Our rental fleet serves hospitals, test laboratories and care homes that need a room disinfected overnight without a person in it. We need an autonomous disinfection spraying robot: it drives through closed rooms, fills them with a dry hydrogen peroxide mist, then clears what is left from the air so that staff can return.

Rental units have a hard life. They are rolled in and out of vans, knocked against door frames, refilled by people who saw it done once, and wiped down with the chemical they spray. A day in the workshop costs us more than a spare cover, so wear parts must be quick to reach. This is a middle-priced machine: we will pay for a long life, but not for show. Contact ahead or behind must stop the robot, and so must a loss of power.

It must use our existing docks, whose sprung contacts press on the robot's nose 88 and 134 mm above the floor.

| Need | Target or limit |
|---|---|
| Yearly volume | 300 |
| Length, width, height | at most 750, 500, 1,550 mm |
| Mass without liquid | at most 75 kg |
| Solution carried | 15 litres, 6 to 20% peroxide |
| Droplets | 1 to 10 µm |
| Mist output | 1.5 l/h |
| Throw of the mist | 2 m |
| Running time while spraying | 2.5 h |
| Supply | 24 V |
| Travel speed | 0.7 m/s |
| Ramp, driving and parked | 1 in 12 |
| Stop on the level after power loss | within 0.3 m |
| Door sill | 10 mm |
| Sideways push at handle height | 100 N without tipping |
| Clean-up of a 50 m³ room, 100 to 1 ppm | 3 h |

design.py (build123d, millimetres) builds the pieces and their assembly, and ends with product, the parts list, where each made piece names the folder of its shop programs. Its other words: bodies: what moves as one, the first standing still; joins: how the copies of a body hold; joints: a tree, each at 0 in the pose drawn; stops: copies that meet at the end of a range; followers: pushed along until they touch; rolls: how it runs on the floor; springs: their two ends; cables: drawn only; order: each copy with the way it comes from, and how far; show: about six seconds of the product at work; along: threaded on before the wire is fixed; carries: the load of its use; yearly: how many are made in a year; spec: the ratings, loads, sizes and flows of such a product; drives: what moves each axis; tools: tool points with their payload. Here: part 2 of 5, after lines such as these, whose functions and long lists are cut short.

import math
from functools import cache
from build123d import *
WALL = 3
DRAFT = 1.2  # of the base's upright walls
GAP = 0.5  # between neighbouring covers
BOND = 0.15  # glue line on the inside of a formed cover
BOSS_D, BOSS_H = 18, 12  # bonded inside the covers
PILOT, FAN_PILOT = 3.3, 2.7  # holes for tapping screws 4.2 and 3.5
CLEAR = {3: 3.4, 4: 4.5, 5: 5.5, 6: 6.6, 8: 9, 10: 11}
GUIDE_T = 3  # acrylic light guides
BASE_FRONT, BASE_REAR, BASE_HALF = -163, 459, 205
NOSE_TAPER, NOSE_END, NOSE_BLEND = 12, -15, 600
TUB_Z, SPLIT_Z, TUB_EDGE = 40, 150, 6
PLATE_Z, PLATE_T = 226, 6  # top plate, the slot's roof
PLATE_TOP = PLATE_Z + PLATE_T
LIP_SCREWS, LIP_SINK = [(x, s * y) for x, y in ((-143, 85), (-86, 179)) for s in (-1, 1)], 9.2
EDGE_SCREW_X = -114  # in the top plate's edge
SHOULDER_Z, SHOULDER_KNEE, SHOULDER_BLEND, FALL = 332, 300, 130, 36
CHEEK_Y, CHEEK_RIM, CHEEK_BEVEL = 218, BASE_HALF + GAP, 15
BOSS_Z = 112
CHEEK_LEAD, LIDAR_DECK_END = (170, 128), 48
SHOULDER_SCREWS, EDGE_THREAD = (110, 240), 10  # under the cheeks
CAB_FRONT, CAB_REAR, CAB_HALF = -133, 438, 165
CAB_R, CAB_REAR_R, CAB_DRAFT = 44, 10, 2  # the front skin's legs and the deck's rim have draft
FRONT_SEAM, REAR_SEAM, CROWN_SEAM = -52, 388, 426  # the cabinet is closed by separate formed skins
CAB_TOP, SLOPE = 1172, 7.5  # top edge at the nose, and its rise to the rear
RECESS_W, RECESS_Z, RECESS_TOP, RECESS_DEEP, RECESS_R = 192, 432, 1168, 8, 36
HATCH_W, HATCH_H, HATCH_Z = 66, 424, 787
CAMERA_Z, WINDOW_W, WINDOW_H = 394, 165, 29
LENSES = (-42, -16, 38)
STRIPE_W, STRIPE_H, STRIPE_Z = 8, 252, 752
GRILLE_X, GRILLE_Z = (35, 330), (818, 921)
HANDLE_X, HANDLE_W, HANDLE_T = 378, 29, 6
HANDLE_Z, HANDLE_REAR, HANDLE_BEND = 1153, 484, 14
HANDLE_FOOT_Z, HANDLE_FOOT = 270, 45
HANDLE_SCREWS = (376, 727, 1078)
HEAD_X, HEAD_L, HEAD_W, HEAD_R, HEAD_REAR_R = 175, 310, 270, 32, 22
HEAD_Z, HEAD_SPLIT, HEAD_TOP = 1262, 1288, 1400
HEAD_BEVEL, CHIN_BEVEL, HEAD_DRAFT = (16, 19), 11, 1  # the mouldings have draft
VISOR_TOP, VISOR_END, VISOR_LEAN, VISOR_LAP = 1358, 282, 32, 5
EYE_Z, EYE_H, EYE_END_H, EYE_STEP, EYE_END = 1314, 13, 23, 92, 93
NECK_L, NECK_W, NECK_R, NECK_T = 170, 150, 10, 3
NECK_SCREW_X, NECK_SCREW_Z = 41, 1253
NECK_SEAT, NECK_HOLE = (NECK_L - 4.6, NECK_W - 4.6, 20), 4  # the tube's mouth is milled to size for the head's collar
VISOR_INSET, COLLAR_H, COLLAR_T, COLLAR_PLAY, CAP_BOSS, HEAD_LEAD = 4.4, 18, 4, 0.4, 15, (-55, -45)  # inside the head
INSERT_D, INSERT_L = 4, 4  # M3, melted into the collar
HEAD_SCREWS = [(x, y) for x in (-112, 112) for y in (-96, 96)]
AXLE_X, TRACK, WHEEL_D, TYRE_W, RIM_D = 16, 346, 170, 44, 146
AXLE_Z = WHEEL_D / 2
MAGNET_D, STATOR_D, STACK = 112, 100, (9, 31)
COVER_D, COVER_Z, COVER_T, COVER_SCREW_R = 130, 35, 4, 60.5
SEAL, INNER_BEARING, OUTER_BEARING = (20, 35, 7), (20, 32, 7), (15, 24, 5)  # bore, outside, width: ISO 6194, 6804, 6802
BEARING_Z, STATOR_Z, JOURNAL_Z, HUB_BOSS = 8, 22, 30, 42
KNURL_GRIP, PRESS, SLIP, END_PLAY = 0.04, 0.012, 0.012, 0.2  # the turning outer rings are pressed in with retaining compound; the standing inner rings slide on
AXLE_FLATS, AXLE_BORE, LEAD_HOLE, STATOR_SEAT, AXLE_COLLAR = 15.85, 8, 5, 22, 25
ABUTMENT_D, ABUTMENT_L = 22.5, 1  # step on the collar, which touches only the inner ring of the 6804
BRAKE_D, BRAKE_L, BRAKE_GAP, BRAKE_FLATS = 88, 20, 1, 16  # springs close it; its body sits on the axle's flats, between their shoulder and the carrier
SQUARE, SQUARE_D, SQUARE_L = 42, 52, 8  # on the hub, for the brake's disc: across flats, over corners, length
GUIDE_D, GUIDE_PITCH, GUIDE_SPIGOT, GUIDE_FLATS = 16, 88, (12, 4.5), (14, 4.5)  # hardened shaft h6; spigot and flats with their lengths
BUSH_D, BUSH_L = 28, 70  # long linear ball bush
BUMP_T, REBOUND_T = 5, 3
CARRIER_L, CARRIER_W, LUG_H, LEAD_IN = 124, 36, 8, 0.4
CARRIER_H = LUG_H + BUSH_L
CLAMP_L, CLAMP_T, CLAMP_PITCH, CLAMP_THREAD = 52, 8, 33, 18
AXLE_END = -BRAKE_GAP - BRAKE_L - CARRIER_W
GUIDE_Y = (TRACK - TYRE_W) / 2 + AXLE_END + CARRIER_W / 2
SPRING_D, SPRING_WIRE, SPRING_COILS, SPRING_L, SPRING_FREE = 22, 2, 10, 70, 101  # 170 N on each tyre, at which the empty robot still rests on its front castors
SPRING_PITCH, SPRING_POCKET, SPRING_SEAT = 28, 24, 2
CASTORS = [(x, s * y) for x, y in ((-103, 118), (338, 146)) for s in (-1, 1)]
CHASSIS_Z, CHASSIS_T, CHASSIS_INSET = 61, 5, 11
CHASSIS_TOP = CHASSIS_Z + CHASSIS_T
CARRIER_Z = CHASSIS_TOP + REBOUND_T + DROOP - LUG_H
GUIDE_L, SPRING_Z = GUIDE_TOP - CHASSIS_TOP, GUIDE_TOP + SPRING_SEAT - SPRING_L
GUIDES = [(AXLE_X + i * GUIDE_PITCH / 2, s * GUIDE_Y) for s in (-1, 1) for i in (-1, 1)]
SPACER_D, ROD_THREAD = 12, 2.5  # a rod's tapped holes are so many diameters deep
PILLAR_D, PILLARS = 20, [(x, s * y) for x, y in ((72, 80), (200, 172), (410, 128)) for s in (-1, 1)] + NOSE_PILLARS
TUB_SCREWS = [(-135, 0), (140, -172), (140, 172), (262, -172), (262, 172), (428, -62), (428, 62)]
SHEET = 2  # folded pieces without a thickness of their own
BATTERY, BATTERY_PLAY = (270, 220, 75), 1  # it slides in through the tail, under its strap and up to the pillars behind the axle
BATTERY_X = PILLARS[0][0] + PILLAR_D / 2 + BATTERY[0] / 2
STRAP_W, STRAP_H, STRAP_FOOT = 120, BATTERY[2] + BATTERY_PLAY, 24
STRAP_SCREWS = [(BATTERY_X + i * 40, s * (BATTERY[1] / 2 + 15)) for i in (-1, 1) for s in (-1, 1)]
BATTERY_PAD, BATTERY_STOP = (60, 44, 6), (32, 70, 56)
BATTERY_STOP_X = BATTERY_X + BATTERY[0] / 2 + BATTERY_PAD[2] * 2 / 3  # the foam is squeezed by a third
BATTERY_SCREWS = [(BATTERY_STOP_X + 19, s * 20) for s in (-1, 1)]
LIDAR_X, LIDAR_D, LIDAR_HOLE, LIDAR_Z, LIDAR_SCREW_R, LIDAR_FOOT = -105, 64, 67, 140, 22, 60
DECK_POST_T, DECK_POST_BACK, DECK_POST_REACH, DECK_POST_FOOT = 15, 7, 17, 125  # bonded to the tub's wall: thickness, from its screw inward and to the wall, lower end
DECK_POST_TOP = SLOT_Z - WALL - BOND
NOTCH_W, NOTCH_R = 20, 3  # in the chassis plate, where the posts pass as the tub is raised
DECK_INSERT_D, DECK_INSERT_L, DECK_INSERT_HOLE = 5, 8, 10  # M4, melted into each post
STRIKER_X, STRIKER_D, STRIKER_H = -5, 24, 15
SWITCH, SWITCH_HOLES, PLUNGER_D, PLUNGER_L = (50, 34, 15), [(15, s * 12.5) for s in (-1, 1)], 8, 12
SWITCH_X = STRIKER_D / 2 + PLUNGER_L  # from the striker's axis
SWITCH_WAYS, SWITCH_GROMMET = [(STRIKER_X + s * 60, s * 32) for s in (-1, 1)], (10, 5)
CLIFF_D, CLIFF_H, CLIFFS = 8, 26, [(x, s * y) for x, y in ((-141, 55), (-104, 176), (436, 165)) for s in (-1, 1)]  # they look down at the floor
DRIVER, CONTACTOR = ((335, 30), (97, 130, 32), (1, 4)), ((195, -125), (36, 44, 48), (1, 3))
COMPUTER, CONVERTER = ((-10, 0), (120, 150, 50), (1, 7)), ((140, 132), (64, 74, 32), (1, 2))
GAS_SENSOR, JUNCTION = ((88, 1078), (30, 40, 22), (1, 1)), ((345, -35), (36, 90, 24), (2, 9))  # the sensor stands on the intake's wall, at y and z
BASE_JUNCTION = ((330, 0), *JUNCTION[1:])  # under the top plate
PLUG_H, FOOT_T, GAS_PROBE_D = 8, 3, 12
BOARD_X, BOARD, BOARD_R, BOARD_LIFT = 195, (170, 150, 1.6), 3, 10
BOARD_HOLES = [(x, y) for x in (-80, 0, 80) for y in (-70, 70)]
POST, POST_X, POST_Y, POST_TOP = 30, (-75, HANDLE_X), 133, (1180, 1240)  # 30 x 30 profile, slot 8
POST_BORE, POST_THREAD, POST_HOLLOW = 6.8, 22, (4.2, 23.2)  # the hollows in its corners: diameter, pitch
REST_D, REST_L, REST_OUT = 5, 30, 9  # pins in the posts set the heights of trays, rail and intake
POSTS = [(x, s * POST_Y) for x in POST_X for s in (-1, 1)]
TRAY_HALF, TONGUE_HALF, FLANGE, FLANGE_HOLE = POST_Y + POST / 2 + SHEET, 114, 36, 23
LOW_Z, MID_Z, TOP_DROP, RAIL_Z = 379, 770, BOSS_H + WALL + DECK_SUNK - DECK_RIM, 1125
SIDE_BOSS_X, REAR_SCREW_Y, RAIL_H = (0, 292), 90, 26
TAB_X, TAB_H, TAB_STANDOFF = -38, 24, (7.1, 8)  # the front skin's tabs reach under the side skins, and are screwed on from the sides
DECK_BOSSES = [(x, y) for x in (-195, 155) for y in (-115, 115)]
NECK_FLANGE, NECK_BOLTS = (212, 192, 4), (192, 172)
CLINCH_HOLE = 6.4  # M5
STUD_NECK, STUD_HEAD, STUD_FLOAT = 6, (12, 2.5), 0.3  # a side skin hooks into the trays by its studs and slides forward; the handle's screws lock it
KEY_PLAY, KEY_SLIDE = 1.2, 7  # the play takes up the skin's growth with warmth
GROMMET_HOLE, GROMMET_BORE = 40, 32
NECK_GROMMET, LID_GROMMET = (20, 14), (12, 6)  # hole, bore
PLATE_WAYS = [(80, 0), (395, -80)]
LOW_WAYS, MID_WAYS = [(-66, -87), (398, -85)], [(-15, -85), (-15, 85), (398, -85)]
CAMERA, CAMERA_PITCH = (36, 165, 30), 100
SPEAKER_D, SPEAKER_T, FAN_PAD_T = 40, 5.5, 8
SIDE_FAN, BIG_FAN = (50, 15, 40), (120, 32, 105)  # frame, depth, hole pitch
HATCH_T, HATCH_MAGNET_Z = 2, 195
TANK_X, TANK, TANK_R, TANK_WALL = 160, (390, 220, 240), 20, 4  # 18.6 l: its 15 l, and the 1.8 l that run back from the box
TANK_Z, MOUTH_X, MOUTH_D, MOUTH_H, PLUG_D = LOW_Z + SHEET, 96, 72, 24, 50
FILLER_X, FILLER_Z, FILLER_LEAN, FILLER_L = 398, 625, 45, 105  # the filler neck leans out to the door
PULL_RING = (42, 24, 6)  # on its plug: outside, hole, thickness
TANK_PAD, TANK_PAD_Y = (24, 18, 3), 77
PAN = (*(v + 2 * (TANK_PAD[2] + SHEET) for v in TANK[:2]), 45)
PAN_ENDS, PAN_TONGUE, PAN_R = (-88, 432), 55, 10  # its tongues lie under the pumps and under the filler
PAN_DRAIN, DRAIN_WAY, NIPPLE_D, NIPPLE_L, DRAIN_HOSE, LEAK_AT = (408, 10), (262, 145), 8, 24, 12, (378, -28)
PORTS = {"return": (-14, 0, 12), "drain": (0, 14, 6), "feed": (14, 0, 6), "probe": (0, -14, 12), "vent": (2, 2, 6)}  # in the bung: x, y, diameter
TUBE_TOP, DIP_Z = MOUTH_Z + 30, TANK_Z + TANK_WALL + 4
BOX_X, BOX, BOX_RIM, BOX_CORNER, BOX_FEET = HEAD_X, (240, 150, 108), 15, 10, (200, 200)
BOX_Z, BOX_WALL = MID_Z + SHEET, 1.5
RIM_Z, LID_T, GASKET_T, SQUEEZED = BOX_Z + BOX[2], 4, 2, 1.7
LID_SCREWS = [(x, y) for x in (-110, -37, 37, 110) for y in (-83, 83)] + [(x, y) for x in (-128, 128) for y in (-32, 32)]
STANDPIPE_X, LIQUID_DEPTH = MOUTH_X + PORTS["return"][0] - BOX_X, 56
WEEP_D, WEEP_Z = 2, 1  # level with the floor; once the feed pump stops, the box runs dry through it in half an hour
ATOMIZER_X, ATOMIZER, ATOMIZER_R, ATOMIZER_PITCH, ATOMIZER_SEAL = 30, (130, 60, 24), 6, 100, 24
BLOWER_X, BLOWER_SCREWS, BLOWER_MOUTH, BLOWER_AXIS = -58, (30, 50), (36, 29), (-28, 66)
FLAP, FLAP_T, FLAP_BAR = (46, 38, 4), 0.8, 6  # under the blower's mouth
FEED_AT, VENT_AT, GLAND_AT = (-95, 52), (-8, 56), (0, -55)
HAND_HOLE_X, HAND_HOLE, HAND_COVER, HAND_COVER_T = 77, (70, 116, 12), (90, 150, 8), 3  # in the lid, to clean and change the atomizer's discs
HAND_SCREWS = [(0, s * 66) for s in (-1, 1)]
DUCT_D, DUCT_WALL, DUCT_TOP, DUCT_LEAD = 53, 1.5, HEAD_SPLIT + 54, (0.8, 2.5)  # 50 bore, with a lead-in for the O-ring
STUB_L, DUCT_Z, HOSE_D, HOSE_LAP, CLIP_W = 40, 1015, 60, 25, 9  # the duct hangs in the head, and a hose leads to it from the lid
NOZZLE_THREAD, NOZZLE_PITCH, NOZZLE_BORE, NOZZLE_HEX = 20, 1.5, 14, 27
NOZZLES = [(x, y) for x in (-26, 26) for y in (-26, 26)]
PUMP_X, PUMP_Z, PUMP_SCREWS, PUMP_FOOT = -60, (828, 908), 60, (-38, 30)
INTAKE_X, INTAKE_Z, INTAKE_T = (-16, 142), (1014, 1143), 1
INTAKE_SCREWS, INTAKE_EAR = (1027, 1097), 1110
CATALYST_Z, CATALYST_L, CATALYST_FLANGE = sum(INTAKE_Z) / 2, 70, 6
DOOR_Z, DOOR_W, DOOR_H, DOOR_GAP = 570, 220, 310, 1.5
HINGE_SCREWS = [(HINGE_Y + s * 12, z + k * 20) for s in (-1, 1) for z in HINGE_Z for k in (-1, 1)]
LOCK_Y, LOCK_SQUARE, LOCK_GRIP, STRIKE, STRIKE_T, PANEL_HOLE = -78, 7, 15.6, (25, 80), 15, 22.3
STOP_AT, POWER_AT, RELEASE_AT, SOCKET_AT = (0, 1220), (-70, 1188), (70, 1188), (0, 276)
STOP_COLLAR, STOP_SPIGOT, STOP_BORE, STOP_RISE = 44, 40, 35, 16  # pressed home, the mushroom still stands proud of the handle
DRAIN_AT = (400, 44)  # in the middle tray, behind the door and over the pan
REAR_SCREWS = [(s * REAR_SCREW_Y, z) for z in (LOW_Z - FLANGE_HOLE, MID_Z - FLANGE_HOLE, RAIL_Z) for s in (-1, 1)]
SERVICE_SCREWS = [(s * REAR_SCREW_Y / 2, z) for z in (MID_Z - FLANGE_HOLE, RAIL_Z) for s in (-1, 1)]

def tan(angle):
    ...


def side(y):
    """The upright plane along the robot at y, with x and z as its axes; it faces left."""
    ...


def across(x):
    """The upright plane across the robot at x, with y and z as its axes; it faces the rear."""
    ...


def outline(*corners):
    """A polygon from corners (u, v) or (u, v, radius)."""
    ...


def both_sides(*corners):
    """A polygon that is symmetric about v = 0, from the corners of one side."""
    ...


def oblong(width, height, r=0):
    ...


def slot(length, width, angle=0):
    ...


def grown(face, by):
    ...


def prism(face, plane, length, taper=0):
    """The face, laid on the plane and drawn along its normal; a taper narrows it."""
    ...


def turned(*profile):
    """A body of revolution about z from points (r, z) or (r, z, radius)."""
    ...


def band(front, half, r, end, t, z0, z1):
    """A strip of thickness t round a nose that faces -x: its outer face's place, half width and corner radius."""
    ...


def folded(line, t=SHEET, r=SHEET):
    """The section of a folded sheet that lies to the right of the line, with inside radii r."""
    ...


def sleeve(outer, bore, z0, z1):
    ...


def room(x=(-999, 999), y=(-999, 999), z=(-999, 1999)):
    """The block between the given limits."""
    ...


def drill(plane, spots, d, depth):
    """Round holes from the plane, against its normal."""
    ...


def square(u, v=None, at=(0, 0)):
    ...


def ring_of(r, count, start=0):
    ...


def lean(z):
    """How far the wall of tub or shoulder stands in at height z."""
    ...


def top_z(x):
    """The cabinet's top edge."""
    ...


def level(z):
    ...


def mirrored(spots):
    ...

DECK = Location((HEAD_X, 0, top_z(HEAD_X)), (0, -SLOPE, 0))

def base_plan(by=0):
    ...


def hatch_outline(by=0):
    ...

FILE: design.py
def handle_leg():
    """One side of the handle, from the left, as far as its two bends."""
    x0, x1, h = HANDLE_X - HANDLE_W / 2, HANDLE_X + HANDLE_W / 2, HANDLE_W / 2 + 1
    top, foot = HANDLE_REAR - HANDLE_BEND - HANDLE_T, CAB_REAR - CAB_REAR_R + 1
    rise = lambda x: (foot - 4 - x) * tan(FALL)
    return outline((top, HANDLE_Z + h + 2), (top - 6, HANDLE_Z + h + 2), (x0, HANDLE_Z + h - 10, 44), (x0, HANDLE_FOOT_Z - h + rise(x0), 40), (foot - 4, HANDLE_FOOT_Z - h), (foot, HANDLE_FOOT_Z - h),
                   (foot, HANDLE_FOOT_Z + h), (foot - 4, HANDLE_FOOT_Z + h), (x1, HANDLE_FOOT_Z + h + rise(x1), 22), (x1, HANDLE_Z - h - 6, 20), (top - 6, HANDLE_Z - h + 2), (top, HANDLE_Z - h + 2))


def make_handle():
    h, y = HANDLE_W / 2 + 1, CAB_HALF + HANDLE_T
    top, foot = HANDLE_REAR - HANDLE_BEND - HANDLE_T, CAB_REAR - CAB_REAR_R + 1
    with BuildPart() as p:
        for s in (-1, 1):
            add(prism(handle_leg(), side(s * CAB_HALF), -s * HANDLE_T))
        bar = band(-HANDLE_REAR, y, HANDLE_BEND + HANDLE_T, -top + 1, HANDLE_T, HANDLE_Z - h + 2, HANDLE_Z + h + 2)
        feet = band(-foot - CAB_REAR_R - HANDLE_T, y, CAB_REAR_R + HANDLE_T, -foot + 1, HANDLE_T, HANDLE_FOOT_Z - h, HANDLE_FOOT_Z + h) - room(y=(HANDLE_FOOT - y, y - HANDLE_FOOT))
        add(mirror([bar, feet], Plane.YZ, mode=Mode.PRIVATE))
        add(drill(side(-y), [(HANDLE_X, z) for z in HANDLE_SCREWS], CLEAR[6], 2 * y), mode=Mode.SUBTRACT)
    return p.part


# ---- Head: two mouldings that trap the visor ----

def head_plan(by=0):
    return grown(both_sides((-HEAD_L / 2, HEAD_W / 2, HEAD_R), (HEAD_L / 2, HEAD_W / 2, HEAD_REAR_R)), by)


@cache
def head_half(w, end, wide, high):
    """The body from the split to the height end, with a bevel there, w under its outer face."""
    way, tall, slant = math.copysign(1, end - HEAD_SPLIT), abs(end - HEAD_SPLIT), math.atan2(wide, high)
    crease = tall - high - w * math.tan(slant / 2)
    with BuildPart() as p:
        add(prism(head_plan(-w), Plane.XY, way * crease, HEAD_DRAFT))
        add(prism(head_plan(-w - crease * tan(HEAD_DRAFT)), level(way * crease), way * (tall - w - crease), math.degrees(slant)))
    return p.part


def visor_window(by=0):
    end, top = VISOR_END - HEAD_X, VISOR_TOP - HEAD_SPLIT
    return grown(outline((-HEAD_L, -20), (end + 20 * VISOR_LEAN / top, -20), (end - VISOR_LEAN, top, 20), (-HEAD_L, top)), by)


def peg(x, y, z0, z1, d, taper=HEAD_DRAFT):
    """A moulded boss or cored hole from z0, where it has the diameter d, narrowing to z1."""
    return Solid.make_cone(d / 2, d / 2 - abs(z1 - z0) * tan(taper), abs(z1 - z0), Plane((x, y, z0), z_dir=(0, 0, z1 - z0)))


def edges_at(part, z):
    return part.edges().filter_by_position(Axis.Z, z - 0.01, z + 0.01).filter_by(lambda e: e.bounding_box().size.Z < 0.01)


def boss_roots(part, z):
    return edges_at(part, z).filter_by(lambda e: e.is_closed and e.radius > PILOT)


def make_head_cap():
    top = HEAD_TOP - HEAD_SPLIT
    with BuildPart() as p:
        add(head_half(0, HEAD_TOP, *HEAD_BEVEL) - head_half(WALL, HEAD_TOP, *HEAD_BEVEL))
        add(prism(visor_window(), side(200), 400), mode=Mode.SUBTRACT)
        for x, y in HEAD_SCREWS:
            add(peg(x, y, top - 1, top - CAP_BOSS, 10))
            add(peg(x, y, top - CAP_BOSS, top - WALL, PILOT + 0.1, 0.3), mode=Mode.SUBTRACT)
        fillet(boss_roots(p, top - WALL), WALL / 2)
        add(drill(level(top), NOZZLES, NOZZLE_THREAD + 1, WALL), mode=Mode.SUBTRACT)
    return p.part


INSERT_HOLES = [(s * NECK_SCREW_X, NECK_SCREW_Z - HEAD_SPLIT) for s in (-1, 1)]


def neck_seat():
    return oblong(*NECK_SEAT[:2], NECK_R - NECK_T + 1)


def head_collar(w=0):
    """It sits in the neck."""
    plan = grown(neck_seat(), -COLLAR_PLAY)
    rise = VISOR_INSET if w else 0
    with BuildPart(mode=Mode.PRIVATE) as p:
        add(prism(grown(plan, -w), level(HEAD_Z - HEAD_SPLIT + rise), min(w, WALL) - COLLAR_H - rise, HEAD_DRAFT))
        fillet(p.edges().group_by(Axis.Z)[0], WALL / 2 if w else WALL)
    return p.part


def head_well(x, y):
    """It takes a screw up to a boss of the cap."""
    return peg(x, y, HEAD_Z - HEAD_SPLIT, HEAD_TOP - HEAD_SPLIT - CAP_BOSS - WALL, 14)


def head_shell_moulding():
    floor, top = HEAD_Z - HEAD_SPLIT, HEAD_TOP - HEAD_SPLIT - CAP_BOSS
    with BuildPart() as p:
        add(head_half(0, HEAD_Z, CHIN_BEVEL, CHIN_BEVEL) - head_half(VISOR_INSET - 0.1, HEAD_Z, CHIN_BEVEL, CHIN_BEVEL))
        add(head_collar())
        add(head_collar(COLLAR_T), mode=Mode.SUBTRACT)
        add(drill(Plane.XY, [(0, 0)], DUCT_D + 6, 60), mode=Mode.SUBTRACT)
        add(drill(Plane.XY, [HEAD_LEAD], 12, 60), mode=Mode.SUBTRACT)
        for x, y in HEAD_SCREWS:
            add(peg(x, y, floor + 1, top, 19))
            add(head_well(x, y), mode=Mode.SUBTRACT)
        fillet(boss_roots(p, floor + VISOR_INSET - 0.1), WALL / 2)
        add(drill(level(top), HEAD_SCREWS, CLEAR[4], WALL), mode=Mode.SUBTRACT)
    return p.part


def make_head_shell():
    with BuildPart() as p:
        add(head_shell_moulding())
        add(drill(side(-NECK_W / 2), INSERT_HOLES, INSERT_D, NECK_W), mode=Mode.SUBTRACT)
    return p.part


def make_visor():
    front, half, low = VISOR_INSET - HEAD_L / 2, HEAD_W / 2 - VISOR_INSET, -VISOR_LAP
    with BuildPart() as p:
        add(band(front, half, HEAD_R - VISOR_INSET, HEAD_L / 2 - 25, GUIDE_T, low, 100))
        add(prism(visor_window(VISOR_LAP), side(200), 400), mode=Mode.INTERSECT)
        with BuildSketch(across(front)):
            with Locations((0, EYE_Z + EYE_H / 2 - HEAD_SPLIT)):
                SlotOverall(HEAD_W - 2 * HEAD_R - 30, 5)
        extrude(amount=GUIDE_T, mode=Mode.SUBTRACT)
    return p.part


def make_head_light():
    inset, low, end = VISOR_INSET - GUIDE_T, EYE_Z - HEAD_SPLIT, EYE_END - HEAD_X
    high = low + EYE_END_H
    with BuildPart() as p:
        add(band(inset - HEAD_L / 2, HEAD_W / 2 - inset, HEAD_R - inset, 0, GUIDE_T, low, high))
        add(prism(outline((-HEAD_L, low), (end + 4, low, 5), (end - 10, high, 6), (-HEAD_L, high)), side(200), 400), mode=Mode.INTERSECT)
        dip = outline((-EYE_STEP, low + EYE_H), (EYE_STEP, low + EYE_H), (EYE_STEP + 10, high + 0.1), (-EYE_STEP - 10, high + 0.1))
        add(prism(dip, across(-HEAD_L / 2), 15), mode=Mode.SUBTRACT)
    return p.part


def plate(face, t, holes=None, windows=()):
    """A flat piece on z = 0; holes maps a diameter to its places."""
    with BuildPart(mode=Mode.PRIVATE) as p:
        with BuildSketch():
            add(face)
            for d, spots in (holes or {}).items():
                with Locations(*spots):
                    Circle(d / 2, mode=Mode.SUBTRACT)
            for window in windows:
                add(window, mode=Mode.SUBTRACT)
        extrude(amount=t)
    return p.part


def disc(d):
    return Face(Wire.make_circle(d / 2))


def make_skin_boss():
    return sleeve(BOSS_D, PILOT, 0, BOSS_H - BOND)


STUD_GROOVE = (-SHEET - STUD_FLOAT, STUD_FLOAT)
STUD_TIP = STUD_GROOVE[0] - STUD_HEAD[1]
STUD_NOSE = [(STUD_HEAD[0] / 2 - 1, STUD_TIP), (STUD_HEAD[0] / 2, STUD_TIP + 1)]


def make_skin_stud():
    (z0, z1), top = STUD_GROOVE, BOSS_H - BOND
    return turned((0, STUD_TIP), *STUD_NOSE, (STUD_HEAD[0] / 2, z0), (STUD_NECK / 2, z0), (STUD_NECK / 2, z1), (BOSS_D / 2, z1), (BOSS_D / 2, top), (0, top))


TAB_Y = TRAY_HALF - SHEET + TAB_STANDOFF[1]  # where it is screwed on


def make_skin_tab():
    bonded = [(x, CAB_HALF - WALL - BOND - (FRONT_SEAM - x) * tan(CAB_DRAFT)) for x in (FRONT_SEAM - 36, FRONT_SEAM - 13)]
    with BuildPart() as p:
        add(prism(folded([*bonded, (FRONT_SEAM, TAB_Y + SHEET), (TAB_X + 10, TAB_Y + SHEET)]), level(-TAB_H / 2), TAB_H))
        add(prism(Pos(TAB_X, 0) * slot(CLEAR[5] + 2 * KEY_PLAY, CLEAR[5], 90), side(TAB_Y), -SHEET), mode=Mode.SUBTRACT)
    return p.part


CHEEK_BOSS_H = round(CHEEK_Y - WALL - BOND - BASE_HALF + lean(BOSS_Z + BOSS_D / 2), 1)


def make_cheek_boss():
    return sleeve(BOSS_D, PILOT, 0, CHEEK_BOSS_H)


SPACER_L = CAB_HALF - POST_Y - POST / 2  # through the skin, so that the handle is clamped on metal


def make_handle_spacer():
    return sleeve(SPACER_D, CLEAR[6], 0, SPACER_L)


def make_side_light():
    return plate(slot(STRIPE_H - 0.1, STRIPE_W - 0.1, 90), GUIDE_T)


def make_camera_window():
    return plate(slot(WINDOW_W + 10, WINDOW_H + 10), GUIDE_T, {12: [(y, 0) for y in LENSES]})


def make_hatch():
    return plate(hatch_outline(-0.8), HATCH_T)


def make_hatch_frame():
    return plate(hatch_outline(10), WALL, {10.1: [(0, s * HATCH_MAGNET_Z) for s in (-1, 1)]}, [slot(2 * HATCH_MAGNET_Z - 24, HATCH_W - 8, 90)])


FAN_RISE = (GRILLE_Z[1] - GRILLE_Z[0]) / 2
FAN_SCREWS = [(k * SIDE_FAN[2] / 2, s * FAN_RISE + k * SIDE_FAN[2] / 2) for s in (-1, 1) for k in (-1, 1)]


def make_fan_pad():
    return plate(oblong(64, 2 * FAN_RISE + 64, 6), FAN_PAD_T, {47: [(0, -FAN_RISE), (0, FAN_RISE)], FAN_PILOT: FAN_SCREWS})


def make_door():
    return plate(oblong(DOOR_W, DOOR_H, 8), WALL, {PANEL_HOLE: [(LOCK_Y, 0)], CLEAR[4]: [(y, z - DOOR_Z) for y, z in HINGE_SCREWS[:4]]})


def make_lock_tongue():
    return plate(Pos(-15, 0) * slot(46, 16), SHEET, windows=[oblong(LOCK_SQUARE + 0.2, LOCK_SQUARE + 0.2)])


def make_door_strike():
    with BuildPart() as p:
        Box(*STRIKE, STRIKE_T, align=(Align.CENTER, Align.CENTER, Align.MAX))
    return p.part


# ---- Hub motor and suspension ----

COVER_SCREWS = ring_of(COVER_SCREW_R, 6)


RIM_R, SEAL_R, SEAT_R, BOSS_TOP, WEB = RIM_D / 2, SEAL[1] / 2, (INNER_BEARING[1] - PRESS) / 2, BEARING_Z + INNER_BEARING[2], 4
HUB_SEAL_SEAT = [(SEAL_R + 0.5, 0), (SEAL_R, 0.5), (SEAL_R, SEAL[2]), (SEAT_R - 1.5, SEAL[2])]
HUB_SQUARE = [(SEAL_R + 0.5, -SQUARE_L), (SQUARE_D / 2 - 0.5, -SQUARE_L), (SQUARE_D / 2, 0.5 - SQUARE_L), (SQUARE_D / 2, 0)]
HUB_RIM = [(RIM_R - 1, 0), (RIM_R, 1), (RIM_R, TYRE_W - 0.5), (RIM_R - 0.5, TYRE_W)]
HUB_MOUTH = [(COVER_D / 2 + 1.5, TYRE_W), (COVER_D / 2, TYRE_W - 4), (COVER_D / 2, COVER_Z), (MAGNET_D / 2 + 0.5, COVER_Z), (MAGNET_D / 2, COVER_Z - 0.5)]
HUB_TROUGH = [(MAGNET_D / 2, STACK[0]), (MAGNET_D / 2 - 2, STACK[0]), (MAGNET_D / 2 - 2, WEB), (HUB_BOSS / 2, WEB), (HUB_BOSS / 2, BOSS_TOP)]
HUB_BEARING_SEAT = [(SEAT_R + 0.5, BOSS_TOP), (SEAT_R, BOSS_TOP - 0.5), (SEAT_R, BEARING_Z), (SEAT_R - 1.5, BEARING_Z)]
COVER_THREAD = 11


def make_wheel_hub():
    with BuildPart() as p:
        add(turned(*HUB_SEAL_SEAT[::-1], *HUB_SQUARE, *HUB_RIM, *HUB_MOUTH, *HUB_TROUGH, *HUB_BEARING_SEAT))
        with PolarLocations(SQUARE / 2, 4):
            Box(SQUARE_D, SQUARE_D, SQUARE_L, align=(Align.MIN, Align.CENTER, Align.MAX), mode=Mode.SUBTRACT)
        add(drill(level(COVER_Z), COVER_SCREWS, 4, COVER_THREAD), mode=Mode.SUBTRACT)
    return p.part


COVER_R, COVER_SEAT_R, COVER_TOP, COVER_FOOT = COVER_D / 2 - 0.03, (OUTER_BEARING[1] - PRESS) / 2, COVER_Z + COVER_T, JOURNAL_Z + 0.5
COVER_OUTSIDE = [(COVER_SEAT_R + 5, COVER_FOOT), (COVER_SEAT_R + 5, COVER_Z), (COVER_R - 0.5, COVER_Z), (COVER_R, COVER_Z + 0.5), (COVER_R, COVER_TOP - 0.5), (COVER_R - 0.5, COVER_TOP)]
COVER_SEAT = [(COVER_SEAT_R + 0.4, COVER_FOOT), (COVER_SEAT_R, COVER_FOOT + 0.4), (COVER_SEAT_R, COVER_Z), (10, COVER_Z), (10, COVER_Z + 1)]


def make_hub_cover():
    with BuildPart() as p:
        add(turned((0, COVER_Z + 1), *COVER_SEAT[::-1], *COVER_OUTSIDE, (0, COVER_TOP)))
        add(drill(level(COVER_TOP), COVER_SCREWS, CLEAR[4], COVER_T), mode=Mode.SUBTRACT)
    return p.part


FLAT_END = -SQUARE_L - BRAKE_GAP
SHANK_R, JOURNAL_R, STATOR_R = (INNER_BEARING[0] - SLIP) / 2, (OUTER_BEARING[0] - SLIP) / 2, (STATOR_SEAT + KNURL_GRIP) / 2  # two ground journals and a knurled seat
AXLE_SHANK = [(SHANK_R - 1, AXLE_END), (SHANK_R, AXLE_END + 1), (SHANK_R, BOSS_TOP),
              (ABUTMENT_D / 2, BOSS_TOP), (ABUTMENT_D / 2, BOSS_TOP + ABUTMENT_L), (AXLE_COLLAR / 2, BOSS_TOP + ABUTMENT_L)]
AXLE_NOSE = [(JOURNAL_R - 0.5, COVER_Z), (JOURNAL_R, COVER_Z - 0.5), (JOURNAL_R, JOURNAL_Z - END_PLAY), (JOURNAL_R + 1.2, JOURNAL_Z - END_PLAY), (JOURNAL_R + 1.2, JOURNAL_Z - 0.7),
             (STATOR_R - 0.5, JOURNAL_Z - 0.7), (STATOR_R, JOURNAL_Z - 1.2), (STATOR_R, STATOR_Z), (AXLE_COLLAR / 2, STATOR_Z)]
LEAD_HOLE_Z = STATOR_Z - 3


def make_wheel_axle():
    with BuildPart() as p:
        add(turned((AXLE_BORE / 2, AXLE_END), *AXLE_SHANK, *AXLE_NOSE[::-1], (0, COVER_Z), (0, STATOR_Z + 2.4), (AXLE_BORE / 2, STATOR_Z)))
        for s in (-1, 1):  # flats for the clamp
            add(room(y=sorted((s * AXLE_FLATS / 2, s * 20)), z=(AXLE_END, FLAT_END)), mode=Mode.SUBTRACT)
        add(drill(side(-AXLE_COLLAR / 2), [(0, LEAD_HOLE_Z)], LEAD_HOLE, AXLE_COLLAR / 2), mode=Mode.SUBTRACT)  # for the stator's leads
    return p.part


GUIDE_HOLES = [(s * GUIDE_PITCH / 2, 0) for s in (-1, 1)]
CLAMP_HOLES = [(s * CLAMP_PITCH / 2, 0) for s in (-1, 1)]
SPRING_HOLES = [(s * SPRING_PITCH / 2, 0) for s in (-1, 1)]
CHANNEL = (INNER_BEARING[0] + 0.1, AXLE_Z + AXLE_FLATS / 2 - CARRIER_Z)  # width, depth


def make_wheel_carrier():
    standing = (Align.CENTER, Align.CENTER, Align.MIN)
    with BuildPart() as p:
        Box(CLAMP_L, CARRIER_W, LUG_H, align=standing)
        with Locations((0, 0, LUG_H)):
            Box(CARRIER_L, CARRIER_W, BUSH_L, align=standing)
        add(drill(level(CARRIER_H), GUIDE_HOLES, BUSH_D, BUSH_L), mode=Mode.SUBTRACT)
        add(drill(level(CARRIER_H), SPRING_HOLES, SPRING_POCKET, CARRIER_Z + CARRIER_H - SPRING_Z), mode=Mode.SUBTRACT)
        chamfer(p.edges().filter_by(GeomType.CIRCLE).group_by(Axis.Z)[-1], LEAD_IN)
        Box(CHANNEL[0], CARRIER_W, CHANNEL[1], align=standing, mode=Mode.SUBTRACT)
        add(drill(level(CLAMP_THREAD), CLAMP_HOLES, 6, CLAMP_THREAD), mode=Mode.SUBTRACT)
    return p.part


def make_axle_clamp():
    return plate(oblong(CLAMP_L, CARRIER_W - 2, 3), CLAMP_T, {CLEAR[6]: CLAMP_HOLES})


def spacer_rod(d, length, thread):
    """A turned rod with a tapped hole in each end."""
    r, t, deep = d / 2, thread / 2, ROD_THREAD * thread
    return turned((t, 0), (r - 0.5, 0), (r, 0.5), (r, length - 0.5), (r - 0.5, length), (t, length), (t, length - deep), (0, length - deep), (0, deep), (t, deep))


SPIGOT_R, GUIDE_FOOT, GUIDE_THREAD = GUIDE_SPIGOT[0] / 2 - 0.015, -GUIDE_SPIGOT[1], 23
GUIDE_ENDS = [(SPIGOT_R - 0.5, GUIDE_FOOT), (SPIGOT_R, GUIDE_FOOT + 0.5), (SPIGOT_R, 0), (GUIDE_D / 2, 0)], [(GUIDE_D / 2 - 0.5, GUIDE_L), (GUIDE_D / 2, GUIDE_L - 0.5)]


def make_guide_post():
    with BuildPart() as p:
        add(turned((0, GUIDE_FOOT), *GUIDE_ENDS[0], *GUIDE_ENDS[1][::-1], (0, GUIDE_L)))
        for z in (GUIDE_FOOT + GUIDE_THREAD, GUIDE_L):
            add(drill(level(z), [(0, 0)], 8, GUIDE_THREAD), mode=Mode.SUBTRACT)
        with Locations((0, 0, GUIDE_L)), PolarLocations(GUIDE_FLATS[0] / 2, 2):
            Box(GUIDE_D, GUIDE_D, GUIDE_FLATS[1], align=(Align.MIN, Align.CENTER, Align.MAX), mode=Mode.SUBTRACT)
    return p.part


def make_pillar():
    return spacer_rod(PILLAR_D, PLATE_Z - CHASSIS_TOP, 8)


def deck_post_blank():
    """It hangs under z = 0, and x points to the tub's wall."""
    rim, foot = SPLIT_Z - DECK_POST_TOP, DECK_POST_FOOT - DECK_POST_TOP
    wall = [(DECK_POST_REACH, 0), (DECK_POST_REACH, rim), (DECK_POST_REACH - lean(DECK_POST_FOOT), foot)]
    return prism(outline((-DECK_POST_BACK, 0), *wall, (DECK_POST_BACK, foot), (-DECK_POST_BACK, rim / 2)), side(DECK_POST_T / 2), DECK_POST_T)


def make_deck_post():
    with BuildPart() as p:
        add(deck_post_blank())
        add(drill(Plane.XY, [(0, 0)], DECK_INSERT_D, DECK_INSERT_HOLE), mode=Mode.SUBTRACT)
    return p.part


def bridge_blank():
    return plate(oblong(CARRIER_L - 4, CARRIER_W - 4, 12), CHASSIS_T, {CLEAR[8]: GUIDE_HOLES})


def make_guide_bridge():
    with BuildPart() as p:
        add(bridge_blank())
        add(drill(level(SPRING_SEAT), SPRING_HOLES, SPRING_POCKET, SPRING_SEAT), mode=Mode.SUBTRACT)
    return p.part


def make_wheel_spring():
    return sleeve(SPRING_D, SPRING_D - 2 * SPRING_WIRE, 0, SPRING_L)


def make_bump_stop():
    return sleeve(BUSH_D + 2, GUIDE_D + 1, 0, BUMP_T)


def make_rebound_stop():
    return sleeve(BUSH_D, GUIDE_D - 0.5, 0, REBOUND_T)


# ---- Chassis ----

def feet_of(box):
    (x, y), (_, width, _), _ = box
    return [(x, y + s * (width / 2 + 7)) for s in (-1, 1)]


LIDAR_FEET = [(LIDAR_X, s * LIDAR_FOOT) for s in (-1, 1)]
LIDAR_SCREWS = ring_of(LIDAR_SCREW_R, 4, 45)
SWITCH_SCREWS = [(STRIKER_X + s * (SWITCH_X + x), y) for s in (-1, 1) for x, y in SWITCH_HOLES]
CHASSIS_THREADS = {4: LIDAR_FEET + SWITCH_SCREWS, 5: TUB_SCREWS + STRAP_SCREWS + BATTERY_SCREWS}
BOARD_SCREWS = [(BOARD_X + x, y) for x, y in BOARD_HOLES]
PLATE_THREADS = {3: BOARD_SCREWS, 4: [at for box in (COMPUTER, CONVERTER, DRIVER, CONTACTOR) for at in feet_of(box)], 5: feet_of(BASE_JUNCTION)}


def make_chassis_plate():
    bay = lambda length, y: [Pos(AXLE_X, s * (y + 50)) * oblong(length, 100, 4) for s in (-1, 1)]
    bays = bay(WHEEL_D + 10, (TRACK - TYRE_W) / 2 - 4) + bay(BRAKE_D + 4, GUIDE_Y + CARRIER_W / 2 - 2) + bay(CLAMP_L + 6, GUIDE_Y - CARRIER_W / 2 - 2)
    holes = {CLEAR[10]: CASTORS, CLEAR[8]: PILLARS, GUIDE_SPIGOT[0]: GUIDES, CLIFF_D: CLIFFS, SWITCH_GROMMET[0]: SWITCH_WAYS, DRAIN_HOSE + 2: [DRAIN_WAY], **CHASSIS_THREADS}
    windows = [Pos(x, 0) * oblong(length, BATTERY[1] - 36, 12) for x, length in ((BATTERY_X, BATTERY[0] - 20), (BATTERY_STOP_X + 47, 30))]
    leads = [Pos(AXLE_X, s * (GUIDE_Y - CARRIER_W / 2)) * slot(60, 14, 90) for s in (-1, 1)]  # the motors' cables dip into them at full droop
    notches = [Pos(x - NOTCH_W / 2, y) * oblong(2 * NOTCH_W, NOTCH_W, NOTCH_R) for x, y in LIP_SCREWS[:2]]
    notches += [Pos(x + NOTCH_W / 2, y + math.copysign(NOTCH_W / 2, y)) * oblong(2 * NOTCH_W, 2 * NOTCH_W, NOTCH_R) for x, y in LIP_SCREWS[2:]]  # open to the wheels' bays
    return plate(base_plan(-CHASSIS_INSET), CHASSIS_T, holes, [*bays, *leads, *windows, *notches])

def make_battery_stop():
    foot, width, height = BATTERY_STOP
    with BuildPart() as p:
        add(prism(folded([(foot, 0), (0, 0), (0, height)]), side(width / 2), width))
        add(drill(level(SHEET), [(x - BATTERY_STOP_X, y) for x, y in BATTERY_SCREWS], CLEAR[5], SHEET), mode=Mode.SUBTRACT)
    return p.part


def make_battery_pad():
    return plate(oblong(*BATTERY_PAD), BATTERY_PAD[2])


PLATE_HALF = BASE_HALF - lean(PLATE_TOP) - WALL - 0.05


def plate_edge(s):
    """On the top plate's edge, where the nose tapers; z points out."""
    taper = NOSE_TAPER / (NOSE_END - BASE_FRONT)
    out = Vector(-taper, s, 0).normalized()
    return Plane(Vector(EDGE_SCREW_X, s * (BASE_HALF - (NOSE_END - EDGE_SCREW_X) * taper), PLATE_T / 2) - out * lean(PLATE_TOP), z_dir=out)


def make_top_plate():
    with BuildSketch() as shape:
        add(base_plan(-lean(PLATE_TOP)))
        split(bisect_by=across(LIDAR_DECK_END - 10), keep=Keep.BOTTOM)
        add(both_sides((0, PLATE_HALF), (SHOULDER_KNEE - 10, PLATE_HALF, 10), (SHOULDER_KNEE + 40, TRAY_HALF + 4, 20), (CROWN_SEAM, TRAY_HALF + 4, 10)))
    with BuildPart() as p:
        add(plate(shape.face(), PLATE_T, {CLEAR[8]: PILLARS + POSTS, GROMMET_HOLE: [*PLATE_WAYS, DRAIN_WAY], **PLATE_THREADS}))
        add(prism(Pos(BOARD_X, 0) * oblong(BOARD[0] - 20, BOARD[1] - 30, 12), Plane.XY, PLATE_T), mode=Mode.SUBTRACT)
        for s in (-1, 1):
            add(drill(side(s * PLATE_HALF).offset(EDGE_THREAD * (s > 0)), [(x, PLATE_T / 2) for x in SHOULDER_SCREWS], 3, EDGE_THREAD), mode=Mode.SUBTRACT)
            add(drill(plate_edge(s), [(0, 0)], 3, EDGE_THREAD), mode=Mode.SUBTRACT)
    return p.part


def hat(span, height, foot, width):
    """A strap over something span wide and height tall, with a foot on each side."""
    y = span / 2
    return prism(folded([(y + foot, 0), (y, 0), (y, height), (-y, height), (-y, 0), (-y - foot, 0)]), across(-width / 2), width)


def make_battery_strap():
    with BuildPart() as p:
        add(hat(BATTERY[1] + 2 * BATTERY_PLAY, STRAP_H, STRAP_FOOT, STRAP_W))
        add(drill(level(SHEET), [(x - BATTERY_X, y) for x, y in STRAP_SCREWS], CLEAR[5], SHEET), mode=Mode.SUBTRACT)
    return p.part


def make_lidar_bracket():
    height = LIDAR_Z - CHASSIS_TOP
    with BuildPart() as p:
        add(hat(2 * LIDAR_FOOT - 28, height - SHEET, STRAP_FOOT, 50))
        add(drill(level(SHEET), [(0, y) for _, y in LIDAR_FEET], CLEAR[4], SHEET), mode=Mode.SUBTRACT)
        add(drill(level(height), LIDAR_SCREWS, CLEAR[3], SHEET), mode=Mode.SUBTRACT)
    return p.part


# ---- Cabinet frame ----

def post_section():
    h = POST / 2
    groove = [(h, -4.1), (h - 2.2, -4.1), (h - 2.2, -8.2), (h - 5, -8.2), (h - 9, -4), (h - 9, 4), (h - 5, 8.2), (h - 2.2, 8.2), (h - 2.2, 4.1), (h, 4.1), (h, h - 1), (h - 1, h)]
    return [(u * c - v * s, u * s + v * c) for c, s in ((1, 0), (0, 1), (-1, 0), (0, -1)) for u, v in groove]


def frame_post(k):
    """A front (0) or rear (1) post."""
    with BuildPart() as p:
        add(plate(outline(*post_section()), POST_TOP[k] - PLATE_TOP, {POST_BORE: [(0, 0)], POST_HOLLOW[0]: square(POST_HOLLOW[1])}))
        add(drill(level(POST_THREAD), [(0, 0)], 8, POST_THREAD), mode=Mode.SUBTRACT)
        add(drill(side(-POST / 2), rest_holes(k), REST_D, POST), mode=Mode.SUBTRACT)
    return p.part


def make_front_post():
    return frame_post(0)


def make_rear_post():
    return frame_post(1)


def keyhole():
    with BuildSketch(mode=Mode.PRIVATE) as shape:
        SlotCenterPoint((KEY_SLIDE / 2, 0), (0, 0), STUD_NECK + 2 * KEY_PLAY)
        with Locations((KEY_SLIDE, 0)):
            Circle(STUD_HEAD[0] / 2 + KEY_PLAY)
    return shape.face()


class Tray:
    """A tray between the four posts, with a flange down on every side. It lies under z = 0 of its place."""

    def __init__(self, place, front, slope=0):
        self.place, self.front, self.slope = place, front, slope

    def local(self, x, drop):
        """The point that lies drop under the tray's top and at the robot's x."""
        a = math.radians(self.slope)
        return (x - self.place.position.X - drop * math.sin(a)) / math.cos(a), -drop

    def z(self, x):
        """The height of a flange's hole at the robot's x."""
        u, v = self.local(x, FLANGE_HOLE)
        return (self.place * Pos(u, 0, v)).position.Z

    def rest(self, x):
        """The height of the pin that it lies on at the robot's x."""
        u, v = self.local(x, SHEET + REST_D / 2)
        return (self.place * Pos(u, 0, v)).position.Z

    def solid(self, holes, rear_nuts, windows=(), rear_notch=None):
        at, rear = self.local, CAB_REAR - WALL
        x0, x1 = at(POST_X[0] + POST / 2 + 1, 0)[0], at(POST_X[1] - POST / 2 - 1, FLANGE)[0]
        ear0, ear1 = at(POST_X[0] - POST / 2, FLANGE_HOLE)[0], at(POST_X[1] + POST / 2, FLANGE_HOLE)[0]
        flange = outline((ear0, -FLANGE, 3), (ear1, -FLANGE, 3), (ear1, -10, 3), (ear0, -10, 3))
        with BuildPart(mode=Mode.PRIVATE) as p:
            add(prism(folded([(-TRAY_HALF, -FLANGE), (-TRAY_HALF, 0), (TRAY_HALF, 0), (TRAY_HALF, -FLANGE)]), across(x0), x1 - x0))
            add(prism(folded([at(self.front, FLANGE), at(self.front, 0), at(rear, 0), at(rear, FLANGE)]), side(TONGUE_HALF), 2 * TONGUE_HALF))
            for y in (TRAY_HALF, SHEET - TRAY_HALF):
                add(prism(flange, side(y), SHEET))
            add(drill(side(-TRAY_HALF), [at(x, FLANGE_HOLE) for x in POST_X], CLEAR[6], 2 * TRAY_HALF), mode=Mode.SUBTRACT)
            for x in SIDE_BOSS_X:
                add(prism(Location(at(x, FLANGE_HOLE), -self.slope) * keyhole(), side(TRAY_HALF), 2 * TRAY_HALF), mode=Mode.SUBTRACT)
            add(drill(side(-TRAY_HALF), [at(TAB_X, FLANGE_HOLE)], TAB_STANDOFF[0], 2 * TRAY_HALF), mode=Mode.SUBTRACT)
            add(self.place.inverse() * drill(across(rear + 3), rear_nuts, CLINCH_HOLE, 6), mode=Mode.SUBTRACT)
            if rear_notch:
                add(self.place.inverse() * prism(rear_notch, across(rear + 3), -6), mode=Mode.SUBTRACT)
            for d, spots in holes.items():
                add(drill(Plane.XY, spots, d, SHEET), mode=Mode.SUBTRACT)
            for window in windows:
                add(prism(window, Plane.XY, -SHEET), mode=Mode.SUBTRACT)
        return p.part


RECESS_BACK = CAB_FRONT + RECESS_DEEP + WALL
LOW_TRAY = Tray(Pos(0, 0, LOW_Z), CAB_FRONT + WALL + BOSS_H)
MID_TRAY = Tray(Pos(0, 0, MID_Z), RECESS_BACK + BOSS_H)
TOP_TRAY = Tray(DECK * Pos(0, 0, -TOP_DROP), RECESS_BACK + BOSS_H, SLOPE)
TRAYS = (LOW_TRAY, MID_TRAY, TOP_TRAY)
CROWN_SCREWS = [(s * REAR_SCREW_Y, TOP_TRAY.z(CAB_REAR - WALL)) for s in (-1, 1)]
CROWN_HOLES = {CLEAR[5]: CROWN_SCREWS, PANEL_HOLE: [POWER_AT, RELEASE_AT], STOP_SPIGOT: [STOP_AT]}
TRAY_RESTS = [[(x, tray.rest(x)) for x in POST_X] for tray in TRAYS]  # these pins point inward
EAR_RESTS = [(POST_X[0], INTAKE_Z[0] - REST_D / 2), (POST_X[1], RAIL_Z - RAIL_H / 2 - REST_D / 2)]  # and these outward


def rest_holes(k):
    return [(0, rests[k][1] - PLATE_TOP) for rests in (*TRAY_RESTS, EAR_RESTS)]


CAMERA_X = CAB_FRONT + WALL + GUIDE_T + GAP
CAMERA_SCREWS = [(CAMERA_X + CAMERA[0] - 10, s * CAMERA_PITCH / 2) for s in (-1, 1)]
TANK_SCREWS = [(TANK_X, s * (PAN[1] / 2 + 15)) for s in (-1, 1)]
BOX_SCREWS = square(*BOX_FEET, at=(BOX_X, 0))
ATOMIZER_SCREWS = [(ATOMIZER_X + s * ATOMIZER_PITCH / 2, 0) for s in (-1, 1)]
PUMP_BOLTS = mirrored([PUMP_FOOT])
MID_BOLTS = BOX_SCREWS + PUMP_BOLTS + feet_of(JUNCTION)
NECK_SCREWS = square(*NECK_BOLTS)
NECK_WAYS = {DUCT_D + 11: [(0, 0)], NECK_GROMMET[0]: [HEAD_LEAD]}


def make_lower_tray():
    return LOW_TRAY.solid({CLEAR[4]: CAMERA_SCREWS, CLINCH_HOLE: TANK_SCREWS, GROMMET_HOLE: LOW_WAYS, DRAIN_HOSE + 2: [PAN_DRAIN]}, REAR_SCREWS[:2])


def make_middle_tray():
    holes = {CLINCH_HOLE: MID_BOLTS, GROMMET_HOLE: MID_WAYS, PANEL_HOLE: [DRAIN_AT] + [(BOX_X + x, y) for x, y in ATOMIZER_SCREWS + [(STANDPIPE_X, 0)]]}
    drains = [Pos(PUMP_X - 13, 0) * oblong(22, 90, 6), Pos(BOX_X + BOX[0] / 2 + 16, 0) * slot(BOX_FEET[1], 8, 90),  # what leaks from pumps or box falls into the pan
              *(Pos(BOX_X, s * BOX_FEET[1] / 2) * slot(BOX_FEET[0] - 40, 8) for s in (-1, 1))]
    return MID_TRAY.solid(holes, REAR_SCREWS[2:4] + SERVICE_SCREWS[:2], drains)


def make_top_tray():
    windows = [Pos(x, 0) * oblong(length, 170, 15) for x, length in ((-185, 120), (165, 85))]
    return TOP_TRAY.solid({CLINCH_HOLE: NECK_SCREWS, CLEAR[4]: DECK_BOSSES, **NECK_WAYS}, CROWN_SCREWS, windows, Pos(STOP_AT[0], STOP_AT[1] - 13) * slot(52, 26, 90))


def make_rear_rail():
    x, rear = POST_X[1] - POST / 2, CAB_REAR - WALL
    with BuildPart() as p:
        add(prism(folded([(x, TRAY_HALF), (rear, TRAY_HALF), (rear, -TRAY_HALF), (x, -TRAY_HALF)]), level(-RAIL_H / 2), RAIL_H))
        add(drill(side(-TRAY_HALF), [(POST_X[1], 0)], CLEAR[6], 2 * TRAY_HALF), mode=Mode.SUBTRACT)
        add(drill(across(rear), [(y, 0) for y, _ in REAR_SCREWS[4:] + SERVICE_SCREWS[2:]], CLINCH_HOLE, SHEET), mode=Mode.SUBTRACT)
    return p.part


CATALYST_SCREWS = square(BIG_FAN[2], at=(0, CATALYST_Z))


def make_intake_wall():
    x, wall, (low, high) = POST_X[0] - POST / 2 + 2, INTAKE_X[0], INTAKE_Z
    holes = {BIG_FAN[0] - 4: [(0, CATALYST_Z)], CLEAR[4]: CATALYST_SCREWS, GAS_PROBE_D + 1: [GAS_SENSOR[0]], CLINCH_HOLE: feet_of(GAS_SENSOR)}
    with BuildPart() as p:
        add(prism(folded([(x, TRAY_HALF), (wall, TRAY_HALF), (wall, -TRAY_HALF), (x, -TRAY_HALF)]), level(low), high - low))
        add(room(x=(-999, wall - 16), z=(INTAKE_EAR, high)), mode=Mode.SUBTRACT)
        add(drill(side(-TRAY_HALF), [(POST_X[0], z) for z in INTAKE_SCREWS], CLEAR[6], 2 * TRAY_HALF), mode=Mode.SUBTRACT)
        for d, spots in holes.items():
            add(drill(across(wall), spots, d, SHEET), mode=Mode.SUBTRACT)
    return p.part


def make_intake_duct():
    """The upper half; the lower is the same, turned over."""
    (front, rear), height = INTAKE_X, INTAKE_Z[1] - CATALYST_Z
    return prism(folded([(front, height), (rear, height), (rear, 0)], INTAKE_T, INTAKE_T), side(TRAY_HALF), 2 * TRAY_HALF)


SPEAKER_DROP = 34


def make_speaker_plate():
    return plate(Pos(0, -12) * oblong(SPEAKER_D + 2, SPEAKER_D + 26, 5), SHEET, {CLEAR[6]: [(0, -SPEAKER_DROP)]})


NECK_FOOT = DECK * Pos(0, 0, -TOP_DROP)
NECK_Z = top_z(HEAD_X) + (NECK_FLANGE[2] - TOP_DROP) / math.cos(math.radians(SLOPE))


def make_neck():
    with BuildPart() as p:
        with BuildSketch(level(-20)):
            RectangleRounded(NECK_L, NECK_W, NECK_R)
            RectangleRounded(NECK_L - 2 * NECK_T, NECK_W - 2 * NECK_T, NECK_R - NECK_T, mode=Mode.SUBTRACT)
        extrude(amount=HEAD_Z - NECK_Z + 20)
        split(bisect_by=Plane(Rot(0, -SLOPE, 0)), keep=Keep.TOP)
        add(prism(neck_seat(), level(HEAD_Z - NECK_Z), -NECK_SEAT[2]), mode=Mode.SUBTRACT)
        add(drill(side(-NECK_W / 2), [(s * NECK_SCREW_X, NECK_SCREW_Z - NECK_Z) for s in (-1, 1)], NECK_HOLE, NECK_W), mode=Mode.SUBTRACT)
    return p.part


def make_neck_flange():
    return plate(oblong(*NECK_FLANGE[:2], 10), NECK_FLANGE[2], {CLEAR[5]: NECK_SCREWS, **NECK_WAYS})


# ---- Tank ----

FILLER = Location((FILLER_X - TANK_X, 0, FILLER_Z - TANK_Z), (0, FILLER_LEAN, 0))  # its mouth, on the tank


@cache
def tank_form(w):
    length, width, height = TANK
    with BuildPart() as p:
        with Locations((0, 0, height / 2)):
            Box(length - 2 * w, width - 2 * w, height - 2 * w)
        fillet(p.edges(), TANK_R - w)
        r, top = MOUTH_D / 2 - w, height + MOUTH_H - w
        mouth = turned((0, height - 9), (r + 14, height - 9), (r + 14, height - w), (r, height - w, 6 + w), (r, top, 6 - w), (0, top))
        add(Pos(MOUTH_X - TANK_X, 0) * mouth)
        add(FILLER * Rot(0, 0, 90) * turned((0, -FILLER_L), (r, -FILLER_L), (r, -w, 6 - w), (0, -w)))
        fillet(p.edges(Select.NEW), 6 + w)
    return p.part


def make_tank():
    with BuildPart() as p:
        add(tank_form(0) - tank_form(TANK_WALL))
        add(drill(level(TANK[2] + MOUTH_H), [(MOUTH_X - TANK_X, 0)], PLUG_D, 8), mode=Mode.SUBTRACT)
        add(drill(Plane(FILLER), [(0, 0)], PLUG_D, 8), mode=Mode.SUBTRACT)
    return p.part


BEAD_Z, STOPPER_T = -TANK_WALL - 1.5, 6


def stopper(over, bead):
    """So much over the mouth, with a bead that springs out under the wall."""
    r = (1 + over) * PLUG_D / 2
    return turned((0, -10), (r - 2, -10), (r + bead, BEAD_Z - 1), (r + bead, BEAD_Z), (r, BEAD_Z + 0.8), (r, 0), (r + 5, 0), (r + 4.5, STOPPER_T), (0, STOPPER_T))


def make_filler_plug():
    outside, hole, t = PULL_RING
    with BuildPart() as p:
        add(stopper(0.02, 0.4))
        with BuildSketch(Plane.YZ), Locations((0, STOPPER_T + outside / 2 - 4)):
            Circle(outside / 2)
            Rectangle(outside, outside / 2, align=(Align.CENTER, Align.MAX))
            Circle(hole / 2, mode=Mode.SUBTRACT)
        extrude(amount=t / 2, both=True)
    return p.part


def make_port_bung():
    with BuildPart() as p:
        add(stopper(0.03, 0.8))
        for x, y, d in PORTS.values():
            add(drill(level(STOPPER_T), [(x, y)], 0.97 * d, 16), mode=Mode.SUBTRACT)
    return p.part


def pipe(d, length, wall=1):
    return sleeve(d, d - 2 * wall, 0, length)


def make_dip_tube():
    return pipe(PORTS["feed"][2], TUBE_TOP - DIP_Z)


STANDPIPE_DROP, INLET_L = 24, 50


def make_return_tube():
    return pipe(PORTS["return"][2], TUBE_TOP - DIP_Z)  # it ends under the liquid, which keeps the blower's mist out of the tank


@cache
def pan_form(w):
    (front, rear), x0, x1, y, past = PAN_ENDS, TANK_X - PAN[0] / 2, TANK_X + PAN[0] / 2, PAN[1] / 2, 8
    plan = both_sides((front, PAN_TONGUE, TANK_R), (x0, PAN_TONGUE, PAN_R), (x0, y, TANK_R), (x1, y, TANK_R), (x1, PAN_TONGUE, PAN_R), (rear, PAN_TONGUE, TANK_R))
    with BuildPart() as p:
        add(prism(grown(plan, past * tan(DRAFT) - w), level(PAN[2] + past), w - PAN[2] - past, DRAFT))
        fillet(p.faces().sort_by(Axis.Z)[0].edges(), PAN_R - w)
    return p.part


def make_drip_pan():
    with BuildPart() as p:
        add(pan_form(0) - pan_form(SHEET))
        split(bisect_by=level(PAN[2]), keep=Keep.BOTTOM)
        add(drill(level(SHEET), [PAN_DRAIN], NIPPLE_D + 0.1, SHEET), mode=Mode.SUBTRACT)
    return p.part


def make_tank_pad():
    return plate(oblong(*TANK_PAD), TANK_PAD[2])


def make_tank_clamp():
    y, top = PAN[1] / 2 + 1, TANK[2] + SHEET
    with BuildPart() as p:
        add(prism(folded([(y + STRAP_FOOT, 0), (y, 0), (y, top), (y - 60, top)]), across(-25), 50))
        add(drill(level(SHEET), [(0, TANK_SCREWS[1][1])], CLEAR[5], SHEET), mode=Mode.SUBTRACT)
    return p.part


# ---- Mist unit, about the axis of its duct ----

def make_box_floor():
    holes = {CLEAR[5]: square(*BOX_FEET), CLEAR[4]: ATOMIZER_SCREWS, PORTS["return"][2] + 0.1: [(STANDPIPE_X, 0)]}
    bights = [Pos(0, s * (BOX[1] / 2 + 36)) * oblong(BOX_FEET[0] - 30, 60, 8) for s in (-1, 1)]
    return plate(oblong(BOX[0] + 12, BOX_FEET[1] + 20, 8), SHEET, holes, bights)


def make_box_wall():
    x, y = BOX[0] / 2, BOX[1] / 2
    return prism(folded([(x, 0), (x, -y), (-x, -y), (-x, 0)], BOX_WALL), Plane.XY, BOX[2])


def box_top():
    return oblong(BOX[0] + 2 * BOX_RIM, BOX[1] + 2 * BOX_RIM, BOX_CORNER)


def box_mouth():
    return oblong(BOX[0] - 2 * BOX_WALL, BOX[1] - 2 * BOX_WALL, SHEET)


def make_box_rim():
    return plate(box_top(), LID_T, {4: LID_SCREWS}, [box_mouth()])


def make_box_gasket():
    return plate(box_top(), GASKET_T, {CLEAR[4]: LID_SCREWS}, [box_mouth()])


BLOWER_BOLTS = square(*BLOWER_SCREWS, at=(BLOWER_X, 0))
LID_THREADS = {3: [(BLOWER_X, 0)], 4: BLOWER_BOLTS, 5: [(HAND_HOLE_X + x, y) for x, y in HAND_SCREWS]}


def make_box_lid():
    half = (BLOWER_MOUTH[0] - FLAP_BAR) / 2
    mouths = [Pos(BLOWER_X + s * (half + FLAP_BAR) / 2, 0) * oblong(half, BLOWER_MOUTH[1], 2) for s in (-1, 1)]
    holes = {CLEAR[4]: LID_SCREWS, DUCT_D + 0.2: [(0, 0)], 6.1: [FEED_AT, VENT_AT], LID_GROMMET[0]: [GLAND_AT], **LID_THREADS}
    return plate(box_top(), LID_T, holes, [*mouths, Pos(HAND_HOLE_X, 0) * oblong(*HAND_HOLE)])


def make_hand_cover():
    return plate(oblong(*HAND_COVER), HAND_COVER_T, {CLEAR[5]: HAND_SCREWS})


def make_hand_gasket():
    return plate(oblong(*HAND_COVER), GASKET_T, {CLEAR[5]: HAND_SCREWS}, [oblong(*HAND_HOLE)])


def make_check_flap():
    return plate(oblong(*FLAP), FLAP_T, {3.2: [(0, 0)]})  # the blower bends its wings open; at rest it keeps the box's vapour out of the cabinet


def make_atomizer_gasket():
    return plate(disc(ATOMIZER_SEAL), GASKET_T, {CLEAR[4]: [(0, 0)]})


def make_standpipe():
    r = PORTS["return"][2] / 2
    with BuildPart() as p:
        add(pipe(2 * r, STANDPIPE_DROP + LIQUID_DEPTH))
        add(drill(side(-r), [(0, STANDPIPE_DROP + WEEP_Z)], WEEP_D, r), mode=Mode.SUBTRACT)
    return p.part


def make_inlet_pipe():
    return pipe(PORTS["feed"][2], INLET_L)


def make_duct_stub():
    return pipe(DUCT_D, STUB_L, DUCT_WALL)


DUCT_L = DUCT_TOP - DUCT_Z
DUCT_NOSE = [(DUCT_D / 2 - DUCT_LEAD[0], DUCT_L), (DUCT_D / 2, DUCT_L - DUCT_LEAD[1])]
